# Drumming toy robot

**Who it is for**
- Children from three years, playing indoors on smooth floors and tables.
- We supply large toy chains that renew the series each year and count every return. It must survive rough play and reach the shelf in the box the series already uses.

**What it does**
- Switched on, the robot shuffles forward, beats a drum in front of it with a stick in each hand, plays a tune and flashes its eyes.

**Targets**
- 100,000 a year.
- 220 mm tall, like the other figures; at most 450 g with cells.
- On fresh cells, at least 80 beats a minute with each stick, the hands alternating.
- Crosses a 600 mm table top in under a minute.
- Three AA cells (LR6, up to 14.5 x 50.5 mm), 4.5 V; 1.8 W on average; 4 hours of play from a set.
- The head turns by hand at least 25 degrees each way.
- A child who holds or forces a limb must not damage the drive.

**Box**
- 175 mm wide, 95 mm deep and 235 mm high inside.
- The toy may be packed partly assembled if a parent can finish it without tools.

**Safety**
- ASTM F963 abuse loads: 0.45 N m of twist, 67 N of pull and 133 N of pressure on any part a child can grip or press.
- IEC 62115: the cell cover opens only with a tool, and its fastener stays with it under a 20 N pull.
- Where a limb moves in the body, no gap may admit a 5 mm rod at any point of the motion.

The designer's answer:

Axes: x to the robot's left, y backward, z up from the floor.

**What the brief decides**

The abuse loads outweigh the toy's own work. A 67 N pull at a hand 57 mm from its shoulder is 3.8 N m; a drum beat needs about 1 N. So the drive can be small, but every limb needs a strong path into the body or a joint that gives way.

**1. Shuffle, do not step**

The feet stand 47 mm apart and the boots are 39 mm wide, so the toy's middle lies 4 mm outside either boot. Lifting a foot would tip it over. Both feet therefore stay down and slide 8 mm, in opposition. Each has a toe wheel with soft tyres and a ratchet, so it rolls forward only.

A leg hinged at crank height, 81 mm above the axles, would tilt 2.8 degrees for 4 mm of travel and lift one end of the 40 mm wheelbase by 2 mm. I slide each leg on two steel rods instead.

**2. One motor, one crankshaft**

Separate motors for arms and legs would need a second gear train and clutch, and the beat would drift from the step. One 130-size motor lies across the chest.

- Reduction: 38/8 x 36/9 x 42/10 = 79.8. At 7,200 rpm the crank turns at 90 rpm, one beat of each stick per turn.
- Torque available: 1 mN m x 79.8 x 0.7 = 56 mN m.
- Torque needed: a beat of 0.7 N at 57 mm is 40 mN m at the shoulder, 2.4 N on the 17 mm lever, and at most 7 mN m on the 3 mm eccentric. Moving 450 g at a friction of 0.25 with a 4 mm throw takes 4.4 mN m. With losses I allow 20.

Each end of the shaft carries a crank, with a pin for the leg and an eccentric for the push rod to the shoulder. They stand half a turn apart, so arms and legs alternate.

**3. Two places that give way**

A held leg would stall the motor. The output gear therefore runs free on the crankshaft, and a spring presses it into a toothed dog: 5.2 N x 4.2 mm x 3 to 3.5 (60 degree flanks with friction) = 65 to 76 mN m. That is above the motor's rated torque.

The clutch cannot protect an arm. At the end of its stroke the eccentric cannot be driven backward, and 67 N at the hand would put 225 N on the push rod's 3 mm pin: 225 x 1.5 / 2.65 = 127 MPa, where acetal bears about 65. So each arm sits on nine face teeth under a 16 N spring and clicks round in 40 degree steps at 0.17 to 0.2 N m, 3 to 3.5 N at the hand.

**4. A drum that comes off**

With its drum the toy is 121 mm deep, and the box has 95. The drum packs loose and snaps into two slots in the belly. The arms click down one step, which brings the depth to between 84 and 90 mm, depending on where the crank has stopped. Toy and drum side by side take 109 + 56 = 165 mm of the 175.

Pressing the skin with 133 N, 30 mm from the belly, pulls the tabs: 133 x 30 / 19 = 210 N, or 105 N each. The 19 mm is the height from the heel on the lower rim to the tabs. On the far rim, 58 mm out, it is 406 N; square barbs would hold until the tabs break, and a snapped tab can leave a sharp edge. The barbs therefore slope 25 degrees, so that the drum lets go first.

To come free, a tab bends 0.8 mm inward. I reckon that it gives 0.03 to 0.05 mm per newton sideways, and 0.007 to 0.010 mm per newton of pull, which acts beside its middle. At a friction of 0.3 the slope turns 6.9 N of pull into 1 N sideways. A stiff tab then lets go at 0.8 / (0.03 / 6.9 + 0.007) = 70 N and a soft one at 46 N, or 92 to 140 N for the pair. Friction between 0.2 and 0.4 widens this to 72 to 184 N, still below 210 N. The lower end is only 5 N above a straight 67 N pull, so it isn't shown that the drum stays on.

Dry ABS on ABS can reach 0.5 and more, though. At 0.5 the slope no longer pushes a tab inward but holds it back, by 1 N for 36 N of pull. A stiff tab then needs 0.8 / (0.007 - 0.03 / 36) = 130 N. That puts 72 x 130 / 203 = 46 MPa in it, where ABS bears 42, so it may break first. The friction and the tabs' stiffness have to be measured on moulded parts, and the angle set to suit.

**5. Soft sticks**

Each ball would pass 1.8 mm below the skin at the end of its stroke. A rigid stick would jam there. In TPU, 4.2 mm thick, it bends with about 0.7 N. Pulled with 67 N it folds over and carries 67 / 12.9 = 5.2 MPa.

**6. Shoulders and hips**

- The arm's hub reaches 15 mm into the torso as a trunnion, 11.5 mm at its root. A sideways pull gives 67 x 57 / 133 = 29 MPa in ABS.
- The hip slot must leave 8 mm of travel, more than a 5 mm rod. A fin before and behind each thigh splits the gap, and the largest rod that enters is about 4 mm.

**7. Cells behind, drum in front**

The cells lie crosswise in the back. Their 69 g, 22.6 mm behind the middle, balance 27 g at the drum's centre, 57.5 mm ahead. The cover hooks in below and has one screw above, kept by a nylon washer.

**8. Materials and processes at 100,000 a year**

- Shells, gearbox halves and drum: moulded ABS, mostly 2 mm thick, 2.4 in the arms for the sideways pull. Torso and head part through neck, shoulders, hips and ears, so these seats lie in the seam and need no slides.
- Gears, cranks, push rods, shoulder shafts, leg carriers, ratchet wheels and pawls: moulded acetal, which slides on steel and ABS. Heel wheels are PP, tyres TPE.
- Crankshaft and guide rods: headed from steel wire. The rods are boron steel, hardened and tempered to a yield point of 640 MPa, because a hard pull on a foot puts 400 in them and the crankshaft's soft steel could bend. The crankshaft steps down from its collar, so no bore passes over a seat larger than itself.
- Contacts: stamped steel, nickel plated. Springs: coiled wire.

**9. Bought parts and leads**

Motor, slide switch, 28 mm speaker, two 5 mm LEDs, resettable fuse, 2 mm pins, O-ring, plugs and 22 tapping screws are bought. The fuse sits on the plus contact, so it guards every lead. Six leads pass through the neck's 12.4 mm bore, and a lug stops the head at 30 degrees before they wind up. Three plugs of different sizes join battery, motor and head to one board.

**Assembly**

1. Press the pinion on the motor. Slide spring, gear and dog on the crankshaft.
2. Close each boot round its leg carrier, with wheels, pawl and sole inside.
3. Lay motor, pins, crankshaft and gears in the right gearbox half and screw on the left. Add push rods, cranks and legs, then press in the guide rods from the front.
4. Build the arms and head. Fit contacts, fuse and switch in the back.
5. Lay drive, arms, head and board in the torso front, push in the plugs with the back open beside it, and close with four screws.
6. Fit cells and cover, test, click the arms down and pack.

**Service**

- The owner opens only the cell cover.
- Four screws free the torso's back for repair.

**Check against the brief**

- Volume: every process above suits 100,000 a year.
- Height: 183.5 + 35.5 + 1.1 = 220.1 mm, met.
- Mass: about 355 g estimated against 450; to be weighed.
- Beats: 90 a minute at the motor's rated 7,200 rpm, met by calculation if the motor reaches that at 4.5 V, which its maker must confirm; they slow as the cells run down.
- Table top: a half turn gives 8 mm, less up to 2.4 for a ratchet tooth and 0.2 of play. That is 16 mm/s at worst, or 38 s. Met by calculation; tyre grip to be tested.
- Tune and eyes: speaker and LEDs are wired to the board, but its circuit isn't in the model yet and has to be laid out.
- Cell size: 14.8 mm of pitch and 54.2 mm between the contacts take 14.5 x 50.5 mm, met.
- Power and 4 hours: 0.4 A x 4 h = 1.6 Ah; to be tested.
- Head: 30 degrees each way, met.
- Box: at most 165 x 90 x 220 mm, met. A parent lifts the arms and snaps the drum on by hand, without tools.
- Held or forced limb: clutch and shoulder give way by calculation; to be tested. A hard pull on a foot may still harm the drive: not met.
- Twist: the arms click below 0.45 N m. The neck's stop takes up to about 57 N; to be tested.
- Pull: to be tested, with two weak spots. The arm's shell may yield locally from about 60 N sideways and keep a set of about 0.6 mm at the hand. A 67 N pull on a foot puts an estimated 400 MPa in a guide rod at the end of the stride; the rod bears 640, but the carrier's bore may be marked. The first stays open: the arm needs a thicker shell or stronger ribs. The second harms the drive, so each carrier needs a longer bearing on the lower rod. The upper rod's lugs cannot move apart between push rod and battery bay, so whether this is enough has to be worked out.
- Pressure: if the drum's tabs held, a push on the far rim would put an estimated 72 MPa in them, and ABS bears 42 briefly. By calculation the barbs let go first up to a friction of 0.4, with about 40 MPa in the tabs, a thin margin. At 0.5 a stiff tab may break: not met. Drum and head are to be tested. Pressed sideways, a hand puts 133 x 57 / 133 = 57 MPa in its trunnion; a push on a toe puts about 400 x 133 / 67 = 790 MPa in a guide rod: neither is met. The trunnion needs a larger section, and the leg's bearings must be worked out for 133 N.
- Cell cover: needs a screwdriver, met. The washer should hold about 70 N against 20; to be tested.
- 5 mm rod: about 4 mm at the hip, met.

The model that follows doesn't yet have the longer leg bearings, the stronger arms or the board's circuit, and the slope of its barbs isn't yet proved. All four hold up its release: a snapped tab can leave a sharp edge, a damaged leg or arm comes back to you as a return, and without the circuit the toy neither plays its tune nor flashes its eyes.

design.py (build123d, millimetres) builds the pieces and their assembly, and ends with product, the parts list, where each made piece names the folder of its shop programs. Its other words: bodies: what moves as one, the first standing still; joins: how the copies of a body hold; joints: a tree, each at 0 in the pose drawn; holds_by: the pair that keeps a setting, or hand, or load; stops: copies that meet at the end of a range; loops: pins that close a linkage; couples: gears, screws, belts and cables; followers: pushed along until they touch; rolls: how it runs on the floor; cables: drawn only; order: each copy with the way it comes from, and how far; show: about six seconds of the product at work; along: threaded on before the wire is fixed; bends: pressed aside as the other moves; yearly: how many are made in a year; spec: the ratings, loads, sizes and flows of such a product; turn: leaves its place by turning; drives: what moves each axis; tools: tool points with their payload. Part 1 of 3:

FILE: design.py
"""Drumming toy robot. It faces -y; +x is its own left."""
import functools
import math
from bisect import bisect
from itertools import accumulate

from build123d import *


X, Y, Z = Vector(1, 0, 0), Vector(0, 1, 0), Vector(0, 0, 1)
SIDES = (1, -1)  # left, right
ADD, CUT, KEEP = Mode.ADD, Mode.SUBTRACT, Mode.INTERSECT

# Mouldings
WALL = 2.0
LEAST_DRAFT, DRAFT, SKIN_DRAFT, SHUT_DRAFT = 0.6, 0.7, 1.5, 3
RIB = 1.1
LIP_W, LIP_PLAY, LIP_HIGH = 1.0, 0.1, 1.2
RELIEF = 0.6
SCREW_D, PILOT_D, CLEAR_D = 2.3, 1.8, 2.7  # tapping screws 2.3 x 8 and 2.3 x 10
BOSS_D, WELL_D, WELL_OUT, SEAT = 4.6, 5.0, 7.4, 1.5
PEG_D, PEG_HOLE, PEG_HEAD_D, PEG_HEAD_H = 2.2, 2.45, 4.2, 1.0  # heat-staked pegs
PIN_D, PIN_SEAT, PIN_RUN = 2.0, 2.05, 2.15  # ISO 2338 pins and their holes
PIN_LONG, PIN_SHORT = 24, 18

# Sculpted skins: rows (along, from, to, below, above, fullness), the two ends, and the directions of along and above
TORSO = (((55, -33.5, 33.5, -27, 27, (2.8, 2.5)), (86, -36, 36, -29.3, 29, (3, 2.6)), (94, -35.8, 35.8, -29, 29, (3.2, 2.6)),
          (102, -34, 34, -28, 29, (3.4, 2.7)), (111, -33, 33, -27.5, 29, (3.6, 2.8)), (120, -34.5, 34.5, -28, 29, (3.6, 2.8)),
          (128, -36, 36, -27.5, 28, (3.4, 2.7)), (135, -36.3, 36.3, -25.5, 26, (3.2, 2.6)), (149.5, -35.8, 35.8, -22.5, 23, (3, 2.5))),
         (21, "dome"), (9.5, "dome"), ((0, 0, 1), (0, 1, 0)))
BOOT = (((1.5, -39, 29, -18.5, 18.5, 3.4), (7, -39.5, 29.5, -19.4, 19.4, 3.4), (14, -38.5, 28.5, -19.5, 19.5, 3.4),
         (21, -33, 26, -19, 19, 3.3), (28, -23.5, 22, -18, 18, 3.2), (34, -18.3, 18.3, -16.5, 16.5, 3),
         (40, -15.8, 15.8, -14.9, 14.9, 2.7), (46, -13.8, 13.8, -13.4, 13.4, 2.3)),
        None, (3, "flat"), ((0, 0, 1), (-1, 0, 0)))
ARM = (((-10, -12, 8.5, -9.8, 6.8, (3, 2.3)), (4, -15.5, 8, -9.6, 6.8, (3, 2.3)), (11, -20, 4, -8.3, 6.6, (2.8, 2.4)),
        (18, -23, -1, -7.7, 6.6, 2.5), (26, -24, -4, -7.7, 7, 2.5), (33, -23.5, -3.5, -8, 8, 2.5), (39, -23, -2, -8.5, 9, 2.6),
        (43, -20.5, -3, -7.5, 8, 2.7), (47, -18.5, -1.5, -7.5, 9, 3.1), (54, -17, 0.5, -7.7, 10, 3.5), (65, -16.5, 0.5, -7.5, 10, 3.5)),
       (10, "barrel"), (5, "flat"), ((0, -1, 0), (-1, 0, 0)))

# Head, from its centre
HEAD_Z, HEAD_R = 183.5, 35.5
CREST_W, CREST_H, CREST_ARC, CREST_CORNER = 19, 1.1, 53, 4
STRIPE_X, STRIPE_W, STRIPE_ARC = 15, 3.8, 39
VISOR_W, VISOR_TOP, VISOR_BOTTOM, VISOR_R = 44, (9.3, 11), (-6.3, -9), 2  # heights at the corner and in the middle
BROW_W, BROW_TOP, BROW_BOTTOM = 49, (14.5, 17), (-8.8, -11.7)
MOUTH_W, MOUTH_Z, MOUTH_H = 25, (-15.4, -16.8), 3
FLANGE_OUT, FLANGE_IN = HEAD_R - WALL - 0.1, HEAD_R - WALL - 1.5  # of visor, mouth and ears
VISOR_PEG, MOUTH_PEG = (26, -15.3, 2), (18, -19, -15.6)
EYE = (11, -23, 2)  # seat of a 5 mm LED
EAR_R, EAR_X, EAR_FIN, EAR_FIN_W = 13, 39, 20.5, 3.8
HEAD_SCREW = (20, -8, 18)
SPEAKER_D, SPEAKER_Y = 28, 28.5
SKIRT_R, NECK_R, NECK_BORE, NECK_FLANGE_R = 17.5, 9, 6.2, 11.3
COLLAR_Z, NECK_FLANGE_Z, NECK_RING_Z = 150.2, (144.2, 146), 148.7
NECK_TURN, NECK_LUG, NECK_STOP_Z = 30, 3, 142

# Torso
SHOULDER_Z, SHOULDER_X, SHOULDER_R = 133, 37.2, 9.5
SHAFT_D, SHAFT_PLAY, BEARING_RIB_X, BEARING_RIB_T = 8.7, 0.3, 18.4, 2  # shoulder shaft at its teeth
PANEL_EDGE = ((2.5, 120), (2.5, 139), (4.5, 141), (22, 142), (28, 139.5), (30.5, 132), (26, 122.5), (15, 117), (5, 117.5))
PANEL_HIGH = 1.3
PANEL_PEGS = ((13, -23.6, 122.5), (23.5, -18.8, 131))
DOTS = ((24.6, 108.6, 2.8, 3.8), (24.8, 79, 4.8, 6))  # x, z and half axes of the belly's bosses
BELT, BELT_W = ((12, 76), (0, 70.5)), 2.4  # x and z of the end and the middle of the bow under the belly
TORSO_SCREWS = ((19, 0, 141.6), (27, -6, 77.5))
NEST_X, NEST_PLAY = 8.7, 0.3  # ribs that hold the gearbox

# Battery bay for three IEC LR6 (AA) cells
CELL_D, CELL_L, CELL_PITCH, CELL_Y, CELL_Z = 14.3, 50.3, 14.8, 22.6, 105.5
BAY_X, BAY_H, BAY_FLOOR, BAY_WALL = 28.3, 45, 15.2, 1.6
DOOR_Y, DOOR_T, DOOR_LAP, DOOR_TAB_X, DOOR_SCREW_Z = 30.1, 1.6, 1, 7, 132.6
BACK_Y, DOOR_BOSS_D, WASHER_POCKET = DOOR_Y + DOOR_T, 8, (5.4, 3)
WASHER_BORE, WASHER_D, WASHER_T = 1.7, 5, 0.5  # keeps the door screw captive, as IEC 62115 asks
CONTACT_T, CONTACT_H, CONTACT_W, PIP_D, PIP_H, TAG_W, TAG_L = 0.4, 14.6, 11, 4.8, 0.8, 2.4, 5
CONTACT_R, PIP_X = 0.4, BAY_X - CONTACT_T - PIP_H
COIL_D, COIL_WIRE, COIL_TURNS, COIL_FREE, COIL_L = 4.6, 0.4, 4, 8.5, 2 * PIP_X - CELL_L
SWITCH_Y, SWITCH_Z, SWITCH_SCREW_X, SWITCH_SCREW_D, SWITCH_THROW = 24.6, 74.5, 7.5, 2, 3  # SS12F15 slide switch

# Board, sockets and leads
BOARD_L, BOARD_W, BOARD_T, BOARD_AT = 42, 20, 1.2, (23.5, -8.5, 104.5)
JST_PH, JST_ZH = (2, 5.9, 6, 5.5), (1.5, 4.5, 5, 3.7)  # pitch, width beyond the end pins, depth, height
SOCKETS = {"Battery": (-15, 2, JST_PH), "Motor": (-4, 3, JST_PH), "Head": (11, 6, JST_ZH)}  # place along the board, ways, series
SOCKET_MOUTH, PLUG_PROUD = 0.8 - BOARD_W / 2, 2
WIRE_D, HEAD_WIRE_D, WIRE_BEND = 1.0, 0.8, 3.2  # bend radius in diameters
FUSE_D, FUSE_T, FUSE_PITCH, FUSE_REACH = 7, 3, 5.1, 9
GROOVE_AT, GUARD_Z = (21.5, 83.6), (86.6, 106.5)  # x and z of the grooves of the plus lead; the wall between its spare loop and the leg

# Gear train, from the crankshaft as (y, z)
CRANK_Z = 88
MODULE, SHIFT, ADDENDUM, DEDENDUM, BACKLASH = 0.5, 0.3, 0.85, 1.2, 0.05
LAST_SHIFT, LAST_ADDENDUM = 0.35, 1  # full teeth in the last mesh: contact ratio 1.45, and 1.17 with all play taken up
MOTOR_TEETH, FIRST_TEETH, SECOND_TEETH, OUTPUT_TEETH = 8, (38, 9), (36, 10), 42  # compound gears: wheel, pinion
TRAIN_ANGLES = (128, 45, 90)  # crank to second gear, to first gear, to motor
TRAIN_STEPS = [MODULE * n / 2 for n in (OUTPUT_TEETH + SECOND_TEETH[1], SECOND_TEETH[0] + FIRST_TEETH[1], FIRST_TEETH[0] + MOTOR_TEETH)]
SECOND_AT, FIRST_AT, MOTOR_AT = accumulate((Vector(0, d, 0).rotate(Axis.X, a) for d, a in zip(TRAIN_STEPS, TRAIN_ANGLES)), lambda a, b: a + b)
WHEEL_W, PINION_W, OUTPUT_W, HUB_H = 2.5, 4.6, 3, 0.3
MOTOR_X, MOTOR_PINION_X, FIRST_X, SECOND_X, OUTPUT_X, COLLAR_X = -0.5, 2.6, 4, 0.4, -4, 5.3
MOTOR_D, MOTOR_FLAT, MOTOR_L, MOTOR_TAG_Y, MOTOR_SHAFT_L, PINION_BORE = 20, 15, 25, 7.5, 9.5, 1.95  # 130-size motor
CRANKSHAFT_L, JOURNAL_D, END_FLAT, DOG_SEAT_D, GEAR_SEAT_D, COLLAR_D = 31, 3, 0.6, 3.5, 4, 6
SHAFT_PRESS, SHAFT_RUN = 0.08, 0.1  # how much a bore on the crankshaft is tight, or free
CLUTCH_TEETH, CLUTCH_R, CLUTCH_H, CLUTCH_COIL_D, CLUTCH_WIRE = 6, (3, 5.4), 0.7, 5.5, 0.6
CLUTCH_TURNS, CLUTCH_FREE, CLUTCH_L = 5, 8.7, COLLAR_X - OUTPUT_X - OUTPUT_W
CASE_X, CASE_WALL, END_PLAY, BEARING_X, BEARING_D = 11, 1.5, 0.2, 8.3, 6.4
CASE_FRONT, CASE_BACK, CASE_BOTTOM, CASE_TOP = -20.6, 12.8, -20, 38.8
CASE_SCREWS, CASE_SEAT_X = ((3, -15), (-15.6, -3), (-15.6, 33.8)), 8.9
CASE_IN, CASE_TAB_W = CASE_X - CASE_WALL, 16
HOOK_AT, HOOK_L, HOOK_BORE = (0, 11.2, 134.2), 5, 4.6  # holds the leads of head and motor over the gearbox

# Cranks, push rods and leg carriers
THROW, CRANK_PIN_D = 4, 3.6
ECCENTRIC, ECCENTRIC_D = 3, 11
LEVER, LEVER_X, LEVER_T, LEVER_PIN_D = 17, 14, 3, 3
ROD_T, ROD_W, ROD_Y, YOKE_W = 2.6, 5.4, -16, 2.8
GUIDE_X, GUIDE_Z, LUG_Y, LUG_T, LUG_H, LUG_ROOT = 19.2, 12.5, 11, 3, 7, 8.6
GUIDE_D, GUIDE_KNURL, GUIDE_PRESS, GUIDE_RUN, GUIDE_HEAD = 3.5, 3.65, 3.61, 3.65, (5.5, 1.1)
GUIDE_END = LUG_Y + LUG_T / 2 - 0.05
CARRIER_L, CARRIER_T, KNEE, KNEE_R = 10.4, 6, (-20, -14.8), 3
CARRIER_CORE, THIGH_CORE, CARRIER_ROOM = 4.4, 3, 0.8  # widths of the cores between the rods and in the thigh; room at the end of the stride

# Legs, from the floor under the thigh
LEG_X, THIGH_W, THIGH_L, BOOT_TOP = 23.5, 7, 10, 55
THIGH_PEGS, THIGH_PEG_D = (26, 39), 3
FIN_T, FIN_L, FIN_Z = 2.2, 5.5, (61.5, 68.5)  # finger guards before and behind the thigh
TONGUE_W, TONGUE_Z = 18, (29, 43)
TOE_W, TOE_Z, ANKLE, SLASH = 21, (2.2, 7.5), (2, 32), ((-15, 26), (-10, 12))
BOOT_SCREWS, BOOT_SEAT_X = ((-30.5, 13), (15, 22)), 3
WHEEL_D, WHEEL_L, FRONT_AXLE, REAR_AXLE = 14, 14, -20.5, 19.5
RATCHET_TEETH, RATCHET_R, RATCHET_W, TYRE_SEAT, TYRE_W = 18, (5.3, 6.2), 3, 10, 5
PAWL_AT, PAWL_ANGLE, PAWL_LIFT = (-8.5, 12.5), 70, 12
SOLE_Z, SOLE_T = 2.9, 1.5

# Arms, from the shoulder axis in the arm's seam
ARM_X, ARM_HUB = 44.5, -7
ARM_WALL, ARM_LIP, ARM_HUB_L, SPIGOT_D = 2.4, 1.1, 5.2, 6.4
TRUNNION_D, TRUNNION_L, ARM_COLLAR_D = 11.2, 15, 13.4  # the arm's hub reaches into the torso; its size at the tip
CLICK_X, SHAFT_CORE, SPIGOT_PILOT = ARM_X + ARM_HUB - TRUNNION_L, 3.2, 9.5
ARM_RIB = (28, 1.4, 3.5)  # length, thickness and x of the top of the ribs
CLICK_TEETH, CLICK_H, CLICK_COIL_D, CLICK_WIRE, CLICK_TURNS, CLICK_FREE, CLICK_L = 9, 0.6, 8.3, 0.8, 2.5, 9.6, 5.5
CLICK_SCREW_D = 8  # collar of the shoulder screw
CUFF_Y, CUFF_W, KNUCKLE_Y, PALM_D, CREASE = -42.5, 2.4, -52.5, 6, 0.3
ARM_SCREWS, ARM_SEAT_X = ((-14, -9.5), (-47, -9.8)), -2
STICK_Y, STICK_Z, STICK_D, STICK_COLLAR_D, BALL_X, BALL_D = -57, -8, 4.2, 10, 8.5, 14
STICK_SEAT, STICK_END, STICK_ROOT_D, STICK_FLAT, STICK_HEAD, BALL_CORE = -8.6, -2.5, 6, 0.5, (7.5, 1.6), 4

# Drum, from the middle of its underside
DRUM_Y, DRUM_Z, DRUM_R, DRUM_H, DRUM_RIM = -57.5, 77, 28, 34, 5
DRUM_TAB_X, DRUM_TAB_T, DRUM_TAB_Z, DRUM_TAB_H = 14.2, 2, 98.5, 11
DRUM_CATCH_Y, DRUM_BARB, DRUM_HEEL_W, DRUM_STEP_H, DRUM_SEAM = -24.4, 0.8, 12, 1.8, 0.8
DRUM_SLOPE = 25  # of the barbs' catch, so that the drum lets go before a tab breaks; by calculation up to a friction of 0.4

CRANK_ANGLE = 50
STRIDE = THROW * math.sin(math.radians(CRANK_ANGLE))
LIFT = ECCENTRIC * math.cos(math.radians(CRANK_ANGLE))
RAISE, SWING = (math.degrees(math.atan(h / LEVER)) for h in (LIFT, ECCENTRIC))


# ---------------------------------------------------------------- sculpted skins

def section(x, y0, y1, z0, z1, n, slope, side=0, mid=0):
    """The outline across X at x, widest at mid. n: 2 an ellipse, 3 full; (above, below). Both halves lean in by slope, the draft."""
    y, half, edges = (y0 + y1) / 2, (y1 - y0) / 2, []
    for high, power in zip((z1 - mid, z0 - mid), n):
        lean = min(slope * abs(high), 0.6 * half)
        turns = [k * math.pi / 400 for k in range(401)]
        rise = [abs(math.sin(t)) ** (2 / power) if 0 < k < 400 else 0 for k, t in enumerate(turns)]
        fine = [(y + (half - lean * r) * math.copysign(abs(math.cos(t)) ** (2 / power), math.cos(t)), mid + high * r) for t, r in zip(turns, rise)]
        run = [0, *accumulate(math.dist(a, b) for a, b in zip(fine, fine[1:]))]
        spots = [(bisect(run, s := run[-1] * k / 12) - 1, s) for k in range(1, 12)]
        inner = [[a + (b - a) * (s - run[i]) / (run[i + 1] - run[i]) for a, b in zip(fine[i], fine[i + 1])] for i, s in spots]
        ways = [Vector(0, -lean, way * high).normalized() * (run[-1] / 12) for way in (1, -1)]
        edges.append(Edge.make_spline([Vector(x, *p) for p in (fine[0], *inner, fine[-1])], ways, parameters=list(range(13)), scale=False))
    return Wire([edges[side < 0], Edge.make_line((x, y0, mid), (x, y1, mid))] if side else edges)


def rounded(row, depth, how):
    """Rows that close an end over depth: a "dome", a "barrel" about Z, or "flat" with an edge of that radius."""
    x, y0, y1, z0, z1, n = row
    y, out = (y0 + y1) / 2, []
    for f in (0.12, 0.2, 0.3, 0.4, 0.5, 0.6, 0.7, 0.8, 0.87, 0.93, 0.97, 0.99, 1):
        fy, fz = {"dome": (f, f), "barrel": (f, 1 - (1 - f) ** 4 * 1.3), "flat": (1, 1)}[how]
        edge = abs(depth) * (1 - f) * (how == "flat")
        out.append((x + depth * (1 - math.sqrt(1 - f * f)), y + (y0 - y) * fy + edge, y + (y1 - y) * fy - edge, z0 * fz + edge, z1 * fz - edge, n))
    return out


def even(rows):
    """Rows at even steps, on curves that pass through the given ones and never overshoot them."""
    flat = [(*r[:5], *r[5]) for r in rows]
    steps = [math.hypot(b[0] - a[0], max(abs(v - u) for u, v in zip(a[1:5], b[1:5]))) for a, b in zip(flat, flat[1:])]
    rates = [[(v - u) / h for u, v in zip(a, b)] for a, b, h in zip(flat, flat[1:], steps)]
    slopes = [rates[0], *([2 * p * q / (p + q) if p * q > 0 else 0 for p, q in zip(a, b)] for a, b in zip(rates, rates[1:])), rates[-1]]
    out, count = [], min(max(round(sum(steps) / 2.5), 20), 36)
    for i in range(count):
        s, k = i * sum(steps) / (count - 1), 0
        while k < len(steps) - 1 and s > steps[k]:
            s, k = s - steps[k], k + 1
        t, h = s / steps[k], steps[k]
        r = [(1 + 2 * t) * (1 - t) ** 2 * a + t * (1 - t) ** 2 * h * p + t * t * (3 - 2 * t) * b + t * t * (t - 1) * h * q
             for a, b, p, q in zip(flat[k], flat[k + 1], slopes[k], slopes[k + 1])]
        out.append((*r[:5], (r[5], r[6])))
    return out


def laid(form, inset):
    """The sections of a form, inset from its skin; an open end runs 1 past the skin's."""
    rows, start, end, _ = form
    rows = [(*r[:5], r[5] if isinstance(r[5], tuple) else (r[5], r[5])) for r in rows]
    near = [(rows[max(k - 1, 0)], rows[min(k + 1, len(rows) - 1)]) for k in range(len(rows))]
    rows = [(r[0], *(r[i] + inset * math.hypot(1, (b[i] - a[i]) / (b[0] - a[0])) * (1 if i % 2 else -1) for i in range(1, 5)), r[5])
            for r, (a, b) in zip(rows, near)]
    for way, how in ((1, start), (-1, end)):
        first, rest = (rows[0], rows[1:]) if way > 0 else (rows[-1], rows[-2::-1])
        first = (first[0] + way * (inset if how else -bool(inset)), *first[1:])
        rows = ((rounded(first, way * max(how[0] - inset, 1), how[1]) if how else [first]) + rest)[::way]
    return even(rows)


def frame(form):
    return Plane((0, 0, 0), x_dir=form[3][0], z_dir=form[3][1])


@functools.cache
def body(form, side, inset=0):
    """One half of a form, above (1) or below (-1) its seam; one that is inset from the skin reaches 0.5 past the seam."""
    rows = laid(form, inset)
    near = [(rows[max(k - 1, 0)], rows[min(k + 1, len(rows) - 1)]) for k in range(len(rows))]
    steep = [min(math.hypot(1, max(abs(b[1] - a[1]), abs(b[2] - a[2])) / (b[0] - a[0])), 4) for a, b in near]
    slope = math.tan(math.radians(SKIN_DRAFT))
    return Solid.make_loft([frame(form) * section(*r, slope * s, side, -0.5 * side * bool(inset)) for r, s in zip(rows, steep)])


def seam(form, inset):
    """The outline of a form in its seam, inset from the skin."""
    near, far = ([Vector(r[0], r[i], 0) for r in laid(form, inset)] for i in (1, 2))
    return frame(form) * Face(Wire([Edge.make_spline(near), Edge.make_line(near[-1], far[-1]), Edge.make_spline(far), Edge.make_line(far[0], near[0])]))


# ---------------------------------------------------------------- moulding features

def polar(r, angle):
    return (r * math.cos(math.radians(angle)), r * math.sin(math.radians(angle)))


def pin(at, way, d, length, draft=DRAFT):
    """A round post or hole: d across at its tip, widening along way."""
    plane = Plane(Plane(at, z_dir=way).location * Rot(0, 0, 37))
    if not draft:
        return Solid.make_cylinder(d / 2, length, plane)
    return Solid.make_cone(d / 2, d / 2 + length * math.tan(math.radians(draft)), length, plane)


def slab(at, way, across, w, h, length, draft=DRAFT):
    """A rib or pocket: w (along across) by h at its tip, widening along way."""
    grow = length * math.tan(math.radians(draft))
    place = Plane(at, x_dir=across, z_dir=Vector(across).cross(Vector(way))).location * Pos(-w / 2, 0, -h / 2)
    return place * (Solid.make_wedge(w, length, h, -grow, -grow, w + grow, h + grow) if draft else Solid.make_box(w, length, h))


def prism(face, way, start, end):
    """An outline carried along way, between two distances from its own plane."""
    return Solid.extrude(Pos(way * start) * face, way * (end - start))


def tapered(face, way, start, end, draft):
    """A prism that narrows along way."""
    face = face if face.normal_at().dot(way) > 0 else -face
    return Solid.extrude_taper(Pos(way * start) * face, way * (end - start), draft) if draft else prism(face, way, start, end)


def beyond(way, at=(0, 0, 0)):
    """All that lies on that side of a plane."""
    return Plane(at, z_dir=way).location * Pos(-400, -400) * Solid.make_box(800, 800, 400)


def ball(r, way=-Y):
    """A sphere about the origin that is unbroken on the side toward way."""
    return Plane((0, 0, 0), x_dir=-way, z_dir=Z).location * Solid.make_sphere(r)


def both(at):
    """A place on the left, and its twin on the right."""
    return [Vector(s * at[0], at[1], at[2]) for s in SIDES]


def tongue(outer, inner, way):
    """The lip that stands from one half's rim into the other, along way."""
    return prism(outer, way, 0, LIP_HIGH) - prism(inner, way, -1, LIP_HIGH + 1)


def form_tongue(form, way, wall=WALL, lip=LIP_W):
    return tongue(seam(form, wall - lip), seam(form, wall - LIP_PLAY), way)


def form_rebate(form, way, wall=WALL, lip=LIP_W):
    return prism(seam(form, wall - lip - LIP_PLAY), way, -1, LIP_HIGH + 0.2)


def pilot(mouth, way, depth, d=PILOT_D):
    """The hole that a tapping screw cuts its thread in; it has its size 4 below the mouth."""
    tip = d - 2 * (depth - 4) * math.tan(math.radians(LEAST_DRAFT))
    return pin(Vector(mouth) + way * depth, -way, tip, depth + 1, LEAST_DRAFT)


def screw_well(seat, way, length=45):
    """The hollow of a screw's well: way points from the boss that it meets toward the screw's head."""
    return [pin(seat + way * SEAT, way, WELL_D, length, LEAST_DRAFT), pin(seat - way, way, CLEAR_D, SEAT + 2, 0)]


def peg_end(at, way, staked):
    """What stands past the piece that a peg holds: the head as staked, or the same volume as moulded."""
    if staked:
        return pin(at, way, PEG_HEAD_D, PEG_HEAD_H, 0)
    return pin(at, way, PEG_D, PEG_HEAD_H * (PEG_HEAD_D / PEG_D) ** 2, 0)


def turned(points, axis=Axis.Z):
    """A body of revolution through (radius, height) corners; a third number rounds that corner."""
    with BuildPart() as part:
        with BuildSketch(Plane((0, 0, 0), x_dir=Y if axis == Axis.X else X, z_dir=(Y if axis == Axis.X else X).cross(axis.direction))) as profile:
            with BuildLine():
                Polyline(*[p[:2] for p in points], close=True)
            make_face()
            for r, h, radius in (p for p in points if len(p) > 2):
                fillet(profile.vertices().sort_by_distance((r, h, 0))[0], radius)
        revolve(axis=axis)
    return part.part


# ---------------------------------------------------------------- head

def visor_outline(grow=0, w=VISOR_W, top=VISOR_TOP, bottom=VISOR_BOTTOM, draft=0):
    x = w / 2 + grow
    with BuildSketch(Plane.XZ) as outline:
        with BuildLine():
            ThreePointArc((-x, top[0] + grow), (0, top[1] + grow), (x, top[0] + grow))
            Line((x, top[0] + grow), (x, bottom[0] - grow))
            ThreePointArc((x, bottom[0] - grow), (0, bottom[1] - grow), (-x, bottom[0] - grow))
            Line((-x, bottom[0] - grow), (-x, top[0] + grow))
        make_face()
        fillet(outline.vertices(), max(VISOR_R + grow, 0.6))
    return tapered(outline.sketch.face(), -Y, 16, 40, draft)


def mouth_outline(grow=0):
    with BuildSketch(Plane.XZ) as outline:
        with BuildLine(mode=Mode.PRIVATE) as smile:
            ThreePointArc((-MOUTH_W / 2, MOUTH_Z[0]), (0, MOUTH_Z[1]), (MOUTH_W / 2, MOUTH_Z[0]))
        SlotArc(smile.line.edge(), MOUTH_H + 2 * grow)
    return prism(outline.sketch.face(), -Y, 10, 45)


def ear_fin(grow=0, draft=0):
    """The two fins of an ear, seen from the side; they narrow toward their tips."""
    root, tip = EAR_FIN_W / 2 + 0.8 + grow, EAR_FIN_W / 2 - 0.5 + grow
    with BuildSketch(Plane.YZ) as outline:
        Polygon((root, 0), (tip, EAR_FIN + grow), (-tip, EAR_FIN + grow), (-root, 0), (-tip, -EAR_FIN - grow), (tip, -EAR_FIN - grow), align=None)
        fillet([v for v in outline.vertices() if abs(v.Y) > 1], tip - 0.3)
    return tapered(outline.sketch.face(), X, 22, 42, draft)


def ear_openings():
    left = [s - ball(FLANGE_IN - 0.3, X) for s in (pin(X * 20, X, 2 * EAR_R + 0.3, 25, 0), ear_fin(0.15))]
    return left + [Rot(0, 0, 180) * s for s in left]


def head_band(x0, x1, r, high, flank, arc):
    """A band over the crown between x0 and x1, standing high above a sphere of radius r; it runs arc degrees to each side of the top."""
    on = lambda x, radius: (x, math.sqrt(radius ** 2 - x ** 2))
    with BuildPart() as band:
        with BuildSketch(Plane.XZ.rotated((arc, 0, 0))):
            with BuildLine():
                ThreePointArc(on(x0 + flank, r + high), on((x0 + x1) / 2, r + high), on(x1 - flank, r + high))
                Polyline(on(x1 - flank, r + high), on(x1, r - 0.3), on(x1, r - 1.6), on(x0, r - 1.6), on(x0, r - 0.3), on(x0 + flank, r + high))
            make_face()
        revolve(axis=Axis((0, 0, 0), (-1, 0, 0)), revolution_arc=2 * arc)
    return band.part


def crest(inset=0):
    """The broad band over the crown, with round corners at both ends; inset, the hollow under it."""
    r, half, arc = HEAD_R - inset, (CREST_W - inset) / 2, CREST_ARC - 1.5 * inset
    with BuildSketch(Plane.XZ) as outline:
        with Locations((0, (r - 0.3) * math.cos(math.radians(arc)) + r / 2)):
            RectangleRounded(2 * half + 0.2, r, CREST_CORNER)
    return head_band(-half, half, r, CREST_H, 1.5, arc) & prism(outline.sketch.face(), Y, -r, r)


def head_core(inset, way):
    """The room in the head and its neck."""
    with BuildPart() as room:
        add(ball(HEAD_R - inset, way))
        add(Rot(0, 0, 90) * turned([(0, -33.4 + inset), (25, -31.4 + inset), (25, -40), (0, -40)]), mode=CUT)
        add(crest(inset))
        add(pin(-Z * 25, -Z, 2 * (NECK_BORE + (WALL - inset) / 2), 20, 0))
    return room.part


def head_shell(way):
    collar, ring = COLLAR_Z - HEAD_Z, NECK_RING_Z - HEAD_Z
    low, high = (z - HEAD_Z for z in NECK_FLANGE_Z)
    with BuildPart() as shell:
        add(ball(HEAD_R, way))
        add(beyond(-Z, Z * (collar + 1.5)), mode=CUT)
        # Skirt, neck with the groove of its 15.5 x 1.5 O-ring, and flange
        add(Rot(0, 0, 90) * turned([(0, -28.5), (SKIRT_R + 1, -28.5), (SKIRT_R - 0.5, collar + 0.9, 0.8), (NECK_R, collar + 0.1), (NECK_R, ring + 1.1),
                                    (NECK_R - 1.1, ring + 1), (NECK_R - 1.1, ring - 1), (NECK_R, ring - 1.1), (NECK_R, high + 0.15),
                                    (NECK_FLANGE_R, high), (NECK_FLANGE_R, low + 0.3), (0, low - 0.4)]))
        add(crest())
        add([head_band(s * STRIPE_X - STRIPE_W / 2, s * STRIPE_X + STRIPE_W / 2, HEAD_R, RELIEF, 0.7, STRIPE_ARC) for s in SIDES])
        add(head_core(WALL, way), mode=CUT)
        add(beyond(way), mode=KEEP)
    return shell.part


def head_seam(inset):
    """The helmet's outline in its seam, a full circle."""
    return (Plane.XZ * Face(Wire.make_circle(HEAD_R - inset)))


def ear_ribs(way):
    """Ribs behind the flanges of the ears."""
    return [slab(Vector(s * 25.9, 0, z) + way * 10, way, X, 3.8, 1.3, 18) for s in SIDES for z in (-7, 7)]


def make_head_front(staked=True):
    pegs = both(VISOR_PEG) + both(MOUTH_PEG)
    with BuildPart() as front:
        add(head_shell(-Y))
        add(prism(head_seam(WALL - LIP_W - LIP_PLAY), -Y, -1, LIP_HIGH + 0.2) & beyond(Z, -Z * 28), mode=CUT)
        # Brow round the visor
        add(visor_outline(0, BROW_W, BROW_TOP, BROW_BOTTOM) & (ball(HEAD_R + RELIEF) - ball(HEAD_R - 1)))
        # Bosses, pegs and ribs
        inside = [pin(at, -Y, BOSS_D, 20) for at in both(HEAD_SCREW)] + [pin(at, -Y, PEG_D, 15, LEAST_DRAFT) for at in pegs] + ear_ribs(-Y)
        add([s & ball(HEAD_R - WALL / 2) for s in inside])
        add([peg_end(at, Y, staked) for at in pegs])
        add([pilot(at, -Y, 11.5) for at in both(HEAD_SCREW)], mode=CUT)
        add([visor_outline(0.15), mouth_outline(0.15), *ear_openings()], mode=CUT)
    return front.part


def make_head_rear():
    with BuildPart() as rear:
        add(head_shell(Y))
        # The lip stops short of the ears and the crest
        gaps = [slab(-Y * 5, Y, X, 90, 2 * EAR_FIN + 1, 10, 0), slab(Vector(0, -5, 30), Y, X, CREST_W - 1.6, 20, 10, 0)]
        add((tongue(head_seam(WALL - LIP_W), head_seam(WALL - LIP_PLAY), -Y) & beyond(Z, -Z * 27.7)) - gaps)
        # Screw wells, speaker seat, ear ribs and the lugs that limit the turn
        inside = [pin(at, Y, WELL_OUT, 40, LEAST_DRAFT) for at in both(HEAD_SCREW)] + ear_ribs(Y)
        inside.append(pin(Y * (SPEAKER_Y - 2.5), Y, SPEAKER_D + 2.8, 10) - pin(Y * SPEAKER_Y, -Y, SPEAKER_D + 0.15, 9) - pin(Y * 40, -Y, SPEAKER_D - 1.9, 20))
        add([s & ball(HEAD_R - WALL / 2, Y) for s in inside])
        add([slab((s * (NECK_FLANGE_R - 2.2), NECK_LUG, NECK_STOP_Z - HEAD_Z + 0.7), -Y, X, 3.6, 4, NECK_LUG, 0) for s in SIDES])
        add([s for at in both(HEAD_SCREW) for s in screw_well(at, Y)] + ear_openings(), mode=CUT)
        # Sound holes
        with BuildSketch(Plane.XZ.offset(-SPEAKER_Y)):
            Circle(0.9)
            for radius, count in ((4.8, 6), (9.6, 12)):
                with PolarLocations(radius, count):
                    Circle(0.9)
        extrude(amount=-10, mode=CUT)
    return rear.part


def peg_eyes(peg, reach):
    """Two eyes for the head's pegs, each on a web that reaches inward to the flange."""
    webs = [slab(at - Y * 0.5, -Y, X, reach, 2.4, 14) for at in both((peg[0] - reach / 2, *peg[1:]))]
    return [s & ball(FLANGE_OUT) for s in [pin(at, -Y, 5.2, 12) for at in both(peg)] + webs]


def make_visor():
    with BuildPart() as visor:
        add(visor_outline(0.08, draft=DRAFT) & ball(HEAD_R + RELIEF + 0.2))
        # Flange and the eyes for two pegs
        add(visor_outline(1.5) & ball(FLANGE_OUT))
        add([visor_outline(-1.3, draft=DRAFT) & ball(HEAD_R - 0.8), ball(FLANGE_IN)], mode=CUT)
        add(peg_eyes(VISOR_PEG, 4.8))
        add([pin(at + Y, -Y, PEG_HOLE, 15, 0) for at in both(VISOR_PEG)], mode=CUT)
        # Seats of two 5 mm LEDs
        add([(pin(at, -Y, 7.2, 14) - pin(at - Y * 14, Y, 5.05, 15, LEAST_DRAFT)) & ball(HEAD_R) for at in both(EYE)])
    return visor.part


def make_mouth():
    with BuildPart() as mouth:
        add(mouth_outline() & ball(HEAD_R - 0.3))
        # Flange and the eyes for two pegs
        add(mouth_outline(1.6) & ball(FLANGE_OUT))
        add(ball(FLANGE_IN), mode=CUT)
        add(peg_eyes(MOUTH_PEG, 4.8))
        add([pin(at + Y, -Y, PEG_HOLE, 15, 0) for at in both(MOUTH_PEG)], mode=CUT)
    return mouth.part


def make_ear():
    with BuildPart() as ear:
        add(turned([(0, 20), (EAR_R + 0.15, 20), (EAR_R - 0.05, 33.4), (10, EAR_X - 2, 2), (7.8, EAR_X - 1.6), (7, EAR_X - 0.3, 0.8), (0, EAR_X)], Axis.X))
        add(ear_fin(0.08, DRAFT) & ball(HEAD_R + 1.1))
        # Flange that the head's halves trap
        add([s & ball(FLANGE_OUT) for s in (pin(X * 20, X, 2 * EAR_R + 4, 20, 0), ear_fin(1.6))])
        add([ball(FLANGE_IN), turned([(0, 19), (EAR_R - 1.4, 19), (EAR_R - 1.7, 33), (8.8, EAR_X - 3.5), (6, EAR_X - 2.4), (0, EAR_X - 1.9)], Axis.X)], mode=CUT)
    return ear.part


# ---------------------------------------------------------------- torso

def panel_outline(grow=0):
    """The left chest panel, seen from the front."""
    edge = [Vector(at) for at in PANEL_EDGE]
    ways = [Y, Y, X] + [(b - a).normalized() for a, b in zip(edge[2:], edge[4:] + edge[:1])]
    p = [at + Z.cross(way) * grow for at, way in zip(edge, ways)]
    with BuildSketch(Plane.XZ) as outline:
        with BuildLine():
            Line(p[0], p[1])
            TangentArc(p[1], p[2], tangent=(0, 1))
            Spline(*p[2:], p[0], tangents=((1, 0), (0, 1)))
        make_face()
    return prism(outline.sketch.face(), -Y, 5, 40)


def shoulder_barrel(side, inset=0):
    x, r = SHOULDER_X - inset, SHOULDER_R - inset
    return Pos(0, 0, SHOULDER_Z) * Rot(90 + 90 * side, 0, 0) * turned([(0, -x - 0.2), (r, -x + 0.3, 1), (r, x - 0.3, 1), (0, x + 0.2)], Axis.X)


def shoulder_journal(start, play=0):
    """The left shoulder shaft about the x axis, from its teeth inward to start; with play, its seat, which follows its draft."""
    return pin(X * CLICK_X, -X, SHAFT_D + play, CLICK_X - start, LEAST_DRAFT)


def trunnion(play=0):
    """The left arm's trunnion about the x axis, from the shaft's teeth outward; with play, its greased seat in the torso's wall."""
    return pin(X * CLICK_X, X, TRUNNION_D + play, TRUNNION_L, LEAST_DRAFT)


def torso_openings(side):
    """Neck, shoulder seats, and the slots of the thighs and their fins: all lie in the seam."""
    slot, fin_x = THIGH_L / 2 + THROW + 0.6, GUIDE_X + (CARRIER_T + FIN_T) / 2
    seats = [Pos(Z * SHOULDER_Z) * Rot(0, 0, a) * seat for a in (0, 180) for seat in (shoulder_journal(LEVER_X, SHAFT_PLAY), trunnion(SHAFT_PLAY))]
    slots = [slab((s * x, side * reach, z), -Y * side, X, w + 0.7, h, reach + 2, draft) for s in SIDES
             for x, reach, z, w, h, draft in ((LEG_X, slot, 63, THIGH_W, 18, SHUT_DRAFT), (fin_x, slot + FIN_L, 64.5, FIN_T, 13, SHUT_DRAFT))]
    return [pin(Z * 143, Z, 2 * NECK_R + 0.3, 10, 0), *seats, *slots]


def torso_half(side):
    """Skin and room of the rear (1) or the front (-1), with shoulders and collar."""
    with BuildPart() as half:
        add(body(TORSO, side))
        collar = turned([(0, 146), (14.5, 146), (13, COLLAR_Z - 0.3, 0.8), (NECK_R, COLLAR_Z), (0, COLLAR_Z)])
        add([s & beyond(Y * side) for s in (shoulder_barrel(side), collar)])
        if side > 0:
            add(back_pack())
        add(body(TORSO, side, WALL), mode=CUT)
        add(shoulder_barrel(side, WALL), mode=CUT)
        # The lip runs down the flanks and under the belly
        if side > 0:
            add(form_tongue(TORSO, -Y) & beyond(-Z, Z * (SHOULDER_Z - SHOULDER_R - 1)))
        else:
            add(form_rebate(TORSO, -Y) & beyond(-Z, Z * (SHOULDER_Z - SHOULDER_R - 0.7)), mode=CUT)
    return half.part


def torso_ribs(way, rows):
    """Ribs (top of the rib, from and to in height) that nest the gearbox, and those that carry the shoulder shafts."""
    nest = [slab((s * NEST_X, y, (z0 + z1) / 2), way, X, RIB, z1 - z0, 30, LEAST_DRAFT) for s in SIDES for y, z0, z1 in rows]
    return nest + [slab((s * BEARING_RIB_X, 0, SHOULDER_Z + 0.6), way, X, BEARING_RIB_T, 12.6, 30, LEAST_DRAFT) for s in SIDES]


def roof_ties(way):
    return [slab(at + Z * 4, way, X, 2, 4, 20, LEAST_DRAFT) for at in both(TORSO_SCREWS[0])]


def make_torso_front():
    under, over, face = CRANK_Z + CASE_BOTTOM - NEST_PLAY, CRANK_Z + CASE_TOP + NEST_PLAY, CASE_FRONT - 0.2
    screws = [at for place in TORSO_SCREWS for at in both(place)]
    pegs = [at for place in PANEL_PEGS for at in both(place)]
    slots = both((DRUM_TAB_X - DRUM_BARB / 2, DRUM_CATCH_Y, DRUM_TAB_Z))
    board = Vector(BOARD_AT) + Vector(BOARD_T / 2, -BOARD_W / 2 - 0.1, 0)
    with BuildPart() as front:
        add(torso_half(-1))
        # Oval bosses and the bow on the belly
        with BuildSketch(Plane.XZ, mode=Mode.PRIVATE) as bow:
            with BuildLine(mode=Mode.PRIVATE) as line:
                ThreePointArc((-BELT[0][0], BELT[0][1]), BELT[1], BELT[0])
            SlotArc(line.line.edge(), BELT_W)
        ovals = [prism(Plane.XZ * Pos(s * x, z) * Rot(0, 0, -20 * s) * Face(Wire.make_ellipse(a, b)), -Y, 5, 40) for s in SIDES for x, z, a, b in DOTS]
        add((body(TORSO, -1, -RELIEF) & Compound(ovals + [prism(bow.sketch.face(), -Y, 5, 40)])) - body(TORSO, -1, WALL / 2))
        # Seats of the chest panels
        seats = [panel_outline(0.15), mirror(panel_outline(0.15), Plane.YZ, mode=Mode.PRIVATE)]
        add(Compound(seats) - body(TORSO, -1, 0.4), mode=CUT)
        # Bosses, ribs and pads
        with BuildPart(mode=Mode.PRIVATE) as inside:
            add([pin(at, -Y, BOSS_D, 25, LEAST_DRAFT) for at in screws] + roof_ties(-Y))
            add(torso_ribs(-Y, ((-4, BOOT_TOP, under), (face, 79, 87), (face, 119, over + 1), (-4, over, over + 3.5))))
            # A web ties the two upper ribs, which hold the gearbox against a sideways push on a foot
            add(slab((0, -4, over + 1.7), -Y, X, 2 * NEST_X, RIB, 30, LEAST_DRAFT))
            add([pin(at, -Y, 5, 10) for at in pegs] + [slab(at + X * math.copysign(1, at.X), -Y, X, 8.6, DRUM_TAB_H + 3, 8) for at in slots])
            # Rails and stop of the board, and ribs before the heads of the guide rods
            add([slab((board.X, 0, board.Z + s * (BOARD_L / 2 + 0.2)), -Y, X, 3.5, 2.2, 28, LEAST_DRAFT) for s in SIDES] + [pin(board + Z * 10, -Y, 3, 15)])
            add([slab((s * GUIDE_X, -GUIDE_END - GUIDE_HEAD[1] - 0.4, CRANK_Z + z * GUIDE_Z), -Y, X, RIB, 4, 15) for s in SIDES for z in SIDES])
            add(body(TORSO, -1, WALL / 2), mode=KEEP)
        add(inside.part)
        add(slab(board, Y, X, BOARD_T + 0.15, BOARD_L + 0.15, BOARD_W, LEAST_DRAFT), mode=CUT)
        # The lower rail has no inner wall where the leg carrier passes
        add(slab((BOARD_AT[0] - 1, -CARRIER_L / 2 - THROW - CARRIER_ROOM, board.Z - BOARD_L / 2), Y, X, 2, 4, BOARD_W, LEAST_DRAFT), mode=CUT)
        add([pilot(at, -Y, depth) for at, depth in zip(screws, (11, 11, 9.5, 9.5))], mode=CUT)
        add([pin(at + Y, -Y, PEG_HOLE, 12, 0) for at in pegs], mode=CUT)
        add([slab(at + Y, -Y, X, DRUM_TAB_T + DRUM_BARB + 0.1, DRUM_TAB_H + 0.3, 10, 0) for at in slots], mode=CUT)
        add(torso_openings(-1), mode=CUT)
    return front.part


def switch_pod(inset=0):
    with BuildPart() as pod:
        add(slab((0, BACK_Y - inset, SWITCH_Z + 3), -Y, X, 29 - 2 * inset, 18 - 2 * inset, 20, 1))
        fillet([e for e in pod.edges() if e.bounding_box().size.Y > 10], 4 - inset)
    return pod.part


def back_pack():
    """The raised frame round the battery door, with the pod of the switch."""
    with BuildPart() as pack:
        add(slab((0, BACK_Y, CELL_Z), -Y, X, 2 * BAY_X + 4.8, BAY_H + 5.6, BACK_Y - 4))
        fillet([e for e in pack.edges() if e.bounding_box().size.Y > 10], 2.5)
        add(switch_pod())
    return pack.part


def bay_box(grow):
    """The battery bay, grown from its inner faces."""
    return slab((0, BAY_FLOOR - grow, CELL_Z), Y, X, 2 * (BAY_X + grow), BAY_H + 2 * grow, DOOR_Y - BAY_FLOOR + grow + 0.5, LEAST_DRAFT)


def door_outline(grow, y0, y1):
    with BuildSketch(Plane.XZ) as outline:
        with Locations((0, CELL_Z)):
            RectangleRounded(2 * (BAY_X + DOOR_LAP + grow), BAY_H + 2 * (DOOR_LAP + grow), 1 + grow)
        with Locations((0, DOOR_SCREW_Z - 3)):
            SlotCenterToCenter(6, DOOR_BOSS_D + 0.2 + 2 * grow, rotation=90)
    return prism(outline.sketch.face(), Y, y0, y1)


def contact_places():
    """Side, height and width of the two bridges and the two end contacts."""
    return [(s, CELL_Z + s * k * CELL_PITCH, CONTACT_W + (CELL_PITCH if k < 0 else 0)) for s in SIDES for k in (-0.5, 1)]


def door_notches():
    return [slab((s * DOOR_TAB_X, DOOR_Y - 3, CELL_Z - BAY_H / 2 - 0.5), Y, X, 6.6, 2.7, 6, SHUT_DRAFT) for s in SIDES]


def make_torso_rear():
    under, over = CRANK_Z + CASE_BOTTOM - NEST_PLAY, CRANK_Z + CASE_TOP + NEST_PLAY
    screws = [at for place in TORSO_SCREWS for at in both(place)]
    switch_screws = both((SWITCH_SCREW_X, SWITCH_Y, SWITCH_Z))
    stop = Vector(NECK_FLANGE_R - 0.4, NECK_LUG, NECK_STOP_Z).rotate(Axis.Z, NECK_TURN)
    floor = BAY_FLOOR - BAY_WALL
    with BuildPart() as rear:
        add(torso_half(1))
        add(switch_pod(WALL), mode=CUT)
        # Ribs, wells, and the neck's stops with their ties to the roof
        with BuildPart(mode=Mode.PRIVATE) as inside:
            add(roof_ties(Y))
            add(torso_ribs(Y, ((4, BOOT_TOP, under), (CASE_BACK + 0.2, 88, over + 1), (4, over, over + 3.5))))
            add([pin(at, Y, 2.6, 20) for at in both(tuple(stop))] + [pin((0, 19.9, DOOR_SCREW_Z), Y, BOSS_D, 7)])
            add([slab(at, Y, X, 1.6, 8, 20) for at in both((stop.X, stop.Y + 1.2, stop.Z + 4))])
            add(body(TORSO, 1, WALL / 2), mode=KEEP)
        add(inside.part)
        add(Compound([pin(at, Y, WELL_OUT, 35, LEAST_DRAFT) for at in screws]) - (beyond(Y, Y * 3) - body(TORSO, 1, WALL / 2 + 0.2)))
        add([pin(at, Y, BOSS_D, BACK_Y - SWITCH_Y - 1) for at in switch_screws] + [pin((0, DOOR_Y, DOOR_SCREW_Z), -Y, DOOR_BOSS_D, 5.6)])
        # Battery bay with cradles, slots for the contacts and the rebate of the door
        add(slab((0, floor, CELL_Z), Y, X, 2 * (BAY_X + BAY_WALL), BAY_H + 2 * BAY_WALL, BACK_Y - floor - 0.5, LEAST_DRAFT))
        add([bay_box(0), door_outline(0.15, DOOR_Y, BACK_Y + 1), *door_notches()], mode=CUT)
        add([slab((0, BAY_FLOOR + 3, CELL_Z + s * CELL_PITCH / 2), -Y, X, 44, RIB, 3.5) for s in SIDES])
        add([slab((s * (BAY_X - 0.4), DOOR_Y - 2, CELL_Z), -Y, X, 2.2, BAY_H + 1, DOOR_Y - BAY_FLOOR - 1.5, LEAST_DRAFT) for s in SIDES])
        for s, z, w in contact_places():
            add(slab((s * (BAY_X - 0.3), BAY_FLOOR, z), Y, X, 0.6, w + 0.1, 14, LEAST_DRAFT), mode=CUT)
            add(slab((s * (BAY_X - 1.3), BAY_FLOOR, z), Y, X, 2, w - 2, 14, LEAST_DRAFT), mode=CUT)
            add(slab((s * (BAY_X - 0.6), floor - 1, z), Y, X, 1.2, TAG_W + 0.6, 3, 0), mode=CUT)
        # Grooves that lead the plus lead past the legs, and the wall of the pocket for its spare loop, which also keeps the board in its rails
        add([slab(at + Z * k * (WIRE_D + RIB + 0.15) / 2, Y, X, 4, RIB, 2.8) for at in both((GROOVE_AT[0], floor - 2.4, GROOVE_AT[1])) for k in SIDES])
        add(slab((BOARD_AT[0] + 0.1, BOARD_AT[1] + BOARD_W / 2 + 0.2, sum(GUARD_Z) / 2), Y, X, RIB, GUARD_Z[1] - GUARD_Z[0], floor - 1.2, LEAST_DRAFT))
        # Holes
        add([s for at in screws for s in screw_well(at, Y)], mode=CUT)
        add([pilot(at, Y, 6.1, 0.8 * SWITCH_SCREW_D) for at in switch_screws], mode=CUT)
        pocket = Vector(0, DOOR_Y - WASHER_POCKET[1], DOOR_SCREW_Z)
        add([pin(pocket, Y, WASHER_POCKET[0], 5), pilot(pocket, -Y, 6.1)], mode=CUT)
        add(slab((0, BACK_Y - WALL - 1, SWITCH_Z), Y, X, 3.8 + SWITCH_THROW, 3.8, 5, 0), mode=CUT)
        add(torso_openings(1), mode=CUT)
    return rear.part


def make_chest_panel_left(staked=True):
    with BuildPart() as panel:
        add(panel_outline() & body(TORSO, -1, -PANEL_HIGH))
        fillet(panel.faces().sort_by(Axis.Y)[0].edges(), 0.8)
        add(body(TORSO, -1, 0.35), mode=CUT)
        # Pegs
        add(Compound([pin(at, -Y, PEG_D, 12, 0) for at in PANEL_PEGS]) & body(TORSO, -1, -RELIEF))
        add([peg_end(at, Y, staked) for at in PANEL_PEGS])
    return panel.part


def make_chest_panel_right(staked=True):
    with BuildPart() as panel:
        add(mirror(make_chest_panel_left(staked), Plane.YZ, mode=Mode.PRIVATE))
    return panel.part


def make_battery_door():
    low = CELL_Z - BAY_H / 2
    with BuildPart() as door:
        add(door_outline(0, DOOR_Y, BACK_Y))
        for s in SIDES:
            add(slab((s * DOOR_TAB_X, DOOR_Y - 1.9, low - 0.1), Y, X, 6, 1.8, 2.2, 0))
            add(slab((s * DOOR_TAB_X, DOOR_Y - 1.9, low - 1.5), Y, X, 6, 3.4, 1.3, 0))
        add(pin((0, DOOR_Y - 1, DOOR_SCREW_Z), Y, CLEAR_D, 4, 0), mode=CUT)
    return door.part


def contact_outline(bridge):
    """Corners of a battery contact in the flat: x across the bay's end, y out of the bay."""
    w, h = (CONTACT_W + CELL_PITCH * bridge) / 2, CONTACT_H / 2
    tag = [(-TAG_W / 2, -h), (-TAG_W / 2, -h - TAG_L), (TAG_W / 2, -h - TAG_L), (TAG_W / 2, -h)]
    return [(w, -h), (w, h), (-w, h), (-w, -h), *tag]


def contact_pips(bridge):
    return [(s * CELL_PITCH / 2, 0) for s in SIDES] if bridge else [(0, 0)]


def contact(bridge):
    pips = contact_pips(bridge)
    with BuildPart() as plate:
        with BuildSketch() as blank:
            Polygon(*contact_outline(bridge), align=None)
            fillet(blank.vertices(), CONTACT_R)
        extrude(amount=CONTACT_T)
        with Locations(*[(x, y, CONTACT_T) for x, y in pips]):
            Cone(PIP_D / 2 + PIP_H, PIP_D / 2, PIP_H, align=(Align.CENTER, Align.CENTER, Align.MIN))
        with Locations(*pips):
            Cone(PIP_D / 2 + PIP_H, PIP_D / 2, PIP_H, align=(Align.CENTER, Align.CENTER, Align.MIN), mode=CUT)
    return plate.part


def make_bridge_contact(folded=True):
    """Its tag is folded under the floor of the bay, so that it stays when the cells are out."""
    if not folded:
        return contact(True)
    straight, outer = BAY_WALL + 0.2 - CONTACT_R, CONTACT_R + CONTACT_T
    bend, leg = Vector(0, -CONTACT_H / 2 - straight, outer), TAG_L - straight - math.pi / 2 * (outer - CONTACT_T / 2)
    with BuildPart() as plate:
        add(contact(True))
        add(beyond(-Y, bend), mode=CUT)
        with BuildSketch(Plane.YZ):
            with Locations((bend.Y, bend.Z)):
                Circle(outer)
                Circle(CONTACT_R, mode=CUT)
                Rectangle(outer, outer, align=Align.MAX, mode=KEEP)
            with Locations((bend.Y - outer, bend.Z)):
                Rectangle(CONTACT_T, leg, align=Align.MIN)
        extrude(amount=TAG_W / 2, both=True)
    return plate.part


def make_end_contact():
    return contact(False)


def coil(d, wire, length):
    with BuildPart() as spring:
        with BuildSketch():
            Circle(d / 2)
            Circle(d / 2 - wire, mode=CUT)
        extrude(amount=length)
    return spring.part


def make_cell_spring():
    return coil(COIL_D, COIL_WIRE, COIL_L)


def make_sound_board():
    with BuildPart() as board:
        with BuildSketch():
            Rectangle(BOARD_L, BOARD_W)
        extrude(amount=BOARD_T)
    return board.part

# ---------------------------------------------------------------- gearbox, greased throughout

def gear_outline(teeth, shift, addendum=ADDENDUM):
    """Involute teeth of 20 degrees; the first stands on +x."""
    pitch = MODULE * teeth / 2
    base, tip, root = pitch * math.cos(math.radians(20)), pitch + MODULE * (addendum + shift), pitch - MODULE * (DEDENDUM - shift)
    involute = lambda r: math.tan(a := math.acos(min(base / r, 1))) - a
    half = lambda r: (MODULE * (math.pi / 2 + 2 * shift * math.tan(math.radians(20))) - BACKLASH) / (2 * pitch) + involute(pitch) - involute(r)
    low = max(base, root)
    at = lambda r, s, turn=0: polar(r, math.degrees(s * half(r)) + turn)
    with BuildLine() as tooth:
        for s in SIDES:
            ThreePointArc(at(low, s), at((low + tip) / 2, s), at(tip, s))
            if low > root:
                Line(at(root, s), at(low, s))
        RadiusArc(at(tip, -1), at(tip, 1), -tip)
        RadiusArc(at(root, 1), at(root, -1, 360 / teeth), -root)
    outline = Face(Wire([Rot(0, 0, 360 * k / teeth) * edge for k in range(teeth) for edge in tooth.edges()]))
    return outline if outline.normal_at().Z > 0 else -outline


def bore(d, z0, z1, lead=0.25):
    """A through hole with a lead-in at each mouth."""
    return turned([(0, z0), (d / 2 + lead, z0), (d / 2, z0 + lead), (d / 2, z1 - lead), (d / 2 + lead, z1), (0, z1)])


def make_motor_pinion():
    """It is pressed on until it is flush with the end of the motor's shaft."""
    width = MOTOR_X + MOTOR_SHAFT_L - MOTOR_PINION_X
    with BuildPart() as pinion:
        extrude(gear_outline(MOTOR_TEETH, SHIFT), width)
        add(bore(PINION_BORE, 0, width, 0.2), mode=CUT)
    return pinion.part


def compound_gear(wheel_teeth, pinion, pinion_w):
    """Wheel from z = 0 up, pinion below it."""
    with BuildPart() as gear:
        extrude(gear_outline(wheel_teeth, -SHIFT), WHEEL_W)
        extrude(pinion, -pinion_w)
        add(turned([(2.3, WHEEL_W), (2.4, WHEEL_W - 1.1), (6.8, WHEEL_W - 1.1), (6.9, WHEEL_W)]), mode=CUT)
        add(pin(Z * (WHEEL_W + HUB_H), -Z, 4.4, HUB_H + 1, 0))
        add(bore(PIN_RUN - 0.05, -pinion_w, WHEEL_W + HUB_H, 0.2), mode=CUT)
    return gear.part


def make_first_gear():
    return compound_gear(FIRST_TEETH[0], gear_outline(FIRST_TEETH[1], SHIFT), PINION_W)


def make_second_gear():
    return compound_gear(SECOND_TEETH[0], gear_outline(SECOND_TEETH[1], LAST_SHIFT, LAST_ADDENDUM), PINION_W + 0.4)


def face_teeth(count, radii, top, high):
    """Radial ridges on z = 0 whose flanks stand at 60 degrees, so that they ride out of their grooves under overload."""
    foot = top / 2 + (high + 0.2) / math.tan(math.radians(60))
    with BuildSketch(Plane.YZ) as ridge:
        Polygon((-foot, -0.2), (foot, -0.2), (top / 2, high), (-top / 2, high), align=None)
    with BuildPart() as teeth:
        with PolarLocations(0, count):
            add(prism(ridge.sketch.face(), X, *radii))
    return teeth.part


def clutch_teeth(grow=0):
    """Ridges on the dog, or with grow the grooves in the output gear."""
    return face_teeth(CLUTCH_TEETH, (CLUTCH_R[0] - grow, CLUTCH_R[1] + grow), 0.8, CLUTCH_H)


def make_output_gear():
    with BuildPart() as gear:
        extrude(gear_outline(OUTPUT_TEETH, -LAST_SHIFT, LAST_ADDENDUM), OUTPUT_W)
        add(turned([(3.4, OUTPUT_W), (3.5, OUTPUT_W - 1.1), (8.2, OUTPUT_W - 1.1), (8.3, OUTPUT_W)]), mode=CUT)
        add([clutch_teeth(0.15), bore(GEAR_SEAT_D + SHAFT_RUN, 0, OUTPUT_W, 0.2)], mode=CUT)
    return gear.part


def make_clutch_dog():
    """It is pressed on the knurl up to the shoulder of the gear's seat."""
    back = END_PLAY - BEARING_X - OUTPUT_X
    with BuildPart() as dog:
        add(turned([(0, back), (3.3, back), (3.4, -1.8, 0.4), (CLUTCH_R[1] + 0.6, -1.8), (CLUTCH_R[1] + 0.6, 0), (0, 0)]))
        add(clutch_teeth())
        add(bore(DOG_SEAT_D - SHAFT_PRESS, back, 0, 0.1), mode=CUT)
    return dog.part


def make_clutch_spring():
    return coil(CLUTCH_COIL_D, CLUTCH_WIRE, CLUTCH_L)


def crankshaft_profile():
    """It steps down from the collar to both ends, so that no bore passes over a seat that is larger than itself."""
    end, inner = CRANKSHAFT_L / 2, BEARING_X - END_PLAY
    journal, dog, gear, collar = (d / 2 for d in (JOURNAL_D, DOG_SEAT_D, GEAR_SEAT_D, COLLAR_D))
    return [(0, -end), (journal - 0.3, -end), (journal, 0.3 - end), (journal, -inner), (dog, 0.5 - inner), (dog, OUTPUT_X), (gear, OUTPUT_X), (gear, COLLAR_X),
            (collar, COLLAR_X), (collar, inner - 0.3), (collar - 0.3, inner), (journal, inner), (journal, end - 0.3), (journal - 0.3, end), (0, end)]


def end_flat(side, at, tight=0):
    """What the flat takes from an end of the crankshaft, outward from z = at; it faces the crank's pin."""
    return slab((side * (JOURNAL_D / 2 - END_FLAT - tight / 2 + 1), 0, at), Z * side, X, 2, 2 * JOURNAL_D, 6, 0)


def make_crankshaft():
    """Knurled under the dog only. The flats lie on opposite sides, and their shoulders stop the cranks."""
    with BuildPart() as shaft:
        add(turned(crankshaft_profile()))
        add([end_flat(s, s * (CASE_X + END_PLAY)) for s in SIDES], mode=CUT)
    return shaft.part


def case_outline(inset=0):
    corner = inset * 0.45
    with BuildSketch() as outline:
        Polygon((CASE_BACK - inset, CASE_BOTTOM + inset), (CASE_BACK - inset, CASE_TOP - inset), (CASE_FRONT + inset, CASE_TOP - inset),
                (CASE_FRONT + inset, CASE_BOTTOM + 9 + corner), (CASE_FRONT + 7 + corner, CASE_BOTTOM + inset), align=None)
        fillet(outline.vertices(), 2.5 - inset)
    return outline.sketch


def case_box(side, inset, depth):
    """One half of the case as a drafted box, from its seam outward."""
    face = (Plane.YZ * case_outline(inset)).face()
    return Solid.extrude_taper(face if side > 0 else -face, X * side * depth, DRAFT)


def motor_sleeve(grow, x0, x1):
    """The motor's outline, grown at x0 and widening toward x1."""
    at, way = MOTOR_AT + X * x0, X * math.copysign(1, x1 - x0)
    return pin(at, way, MOTOR_D + 2 * grow, abs(x1 - x0), LEAST_DRAFT) & slab(at, way, Y, 30, MOTOR_FLAT + 2 * grow, abs(x1 - x0), LEAST_DRAFT)


def guide_lugs(side):
    return [Vector(side * GUIDE_X, y * LUG_Y, z * GUIDE_Z) for y in SIDES for z in SIDES]


def guide_lug(at, out):
    """A lug that widens toward its root, on the side away from the push rod's yoke."""
    tip, up, length = at + out * (LUG_H / 2 - 0.2), Z * math.copysign(1, at.Z), GUIDE_X + LUG_H / 2 - CASE_X + 0.3
    root = tip - out * length - up * LUG_H / 2
    outline = Face(Wire.make_polygon([tip - up * (LUG_H / 2 - 0.2), tip + up * (LUG_H / 2 - 0.2), root + up * LUG_ROOT, root]))
    return prism(outline, Y, -LUG_T, LUG_T) & slab(tip, -out, Y, LUG_T - 0.2, 3 * LUG_H, length, LEAST_DRAFT)


def lug_bore(at):
    """The front lug grips a rod's knurl until the torso traps its head; the rear one only seats it."""
    return GUIDE_PRESS if at.Y < 0 else GUIDE_RUN
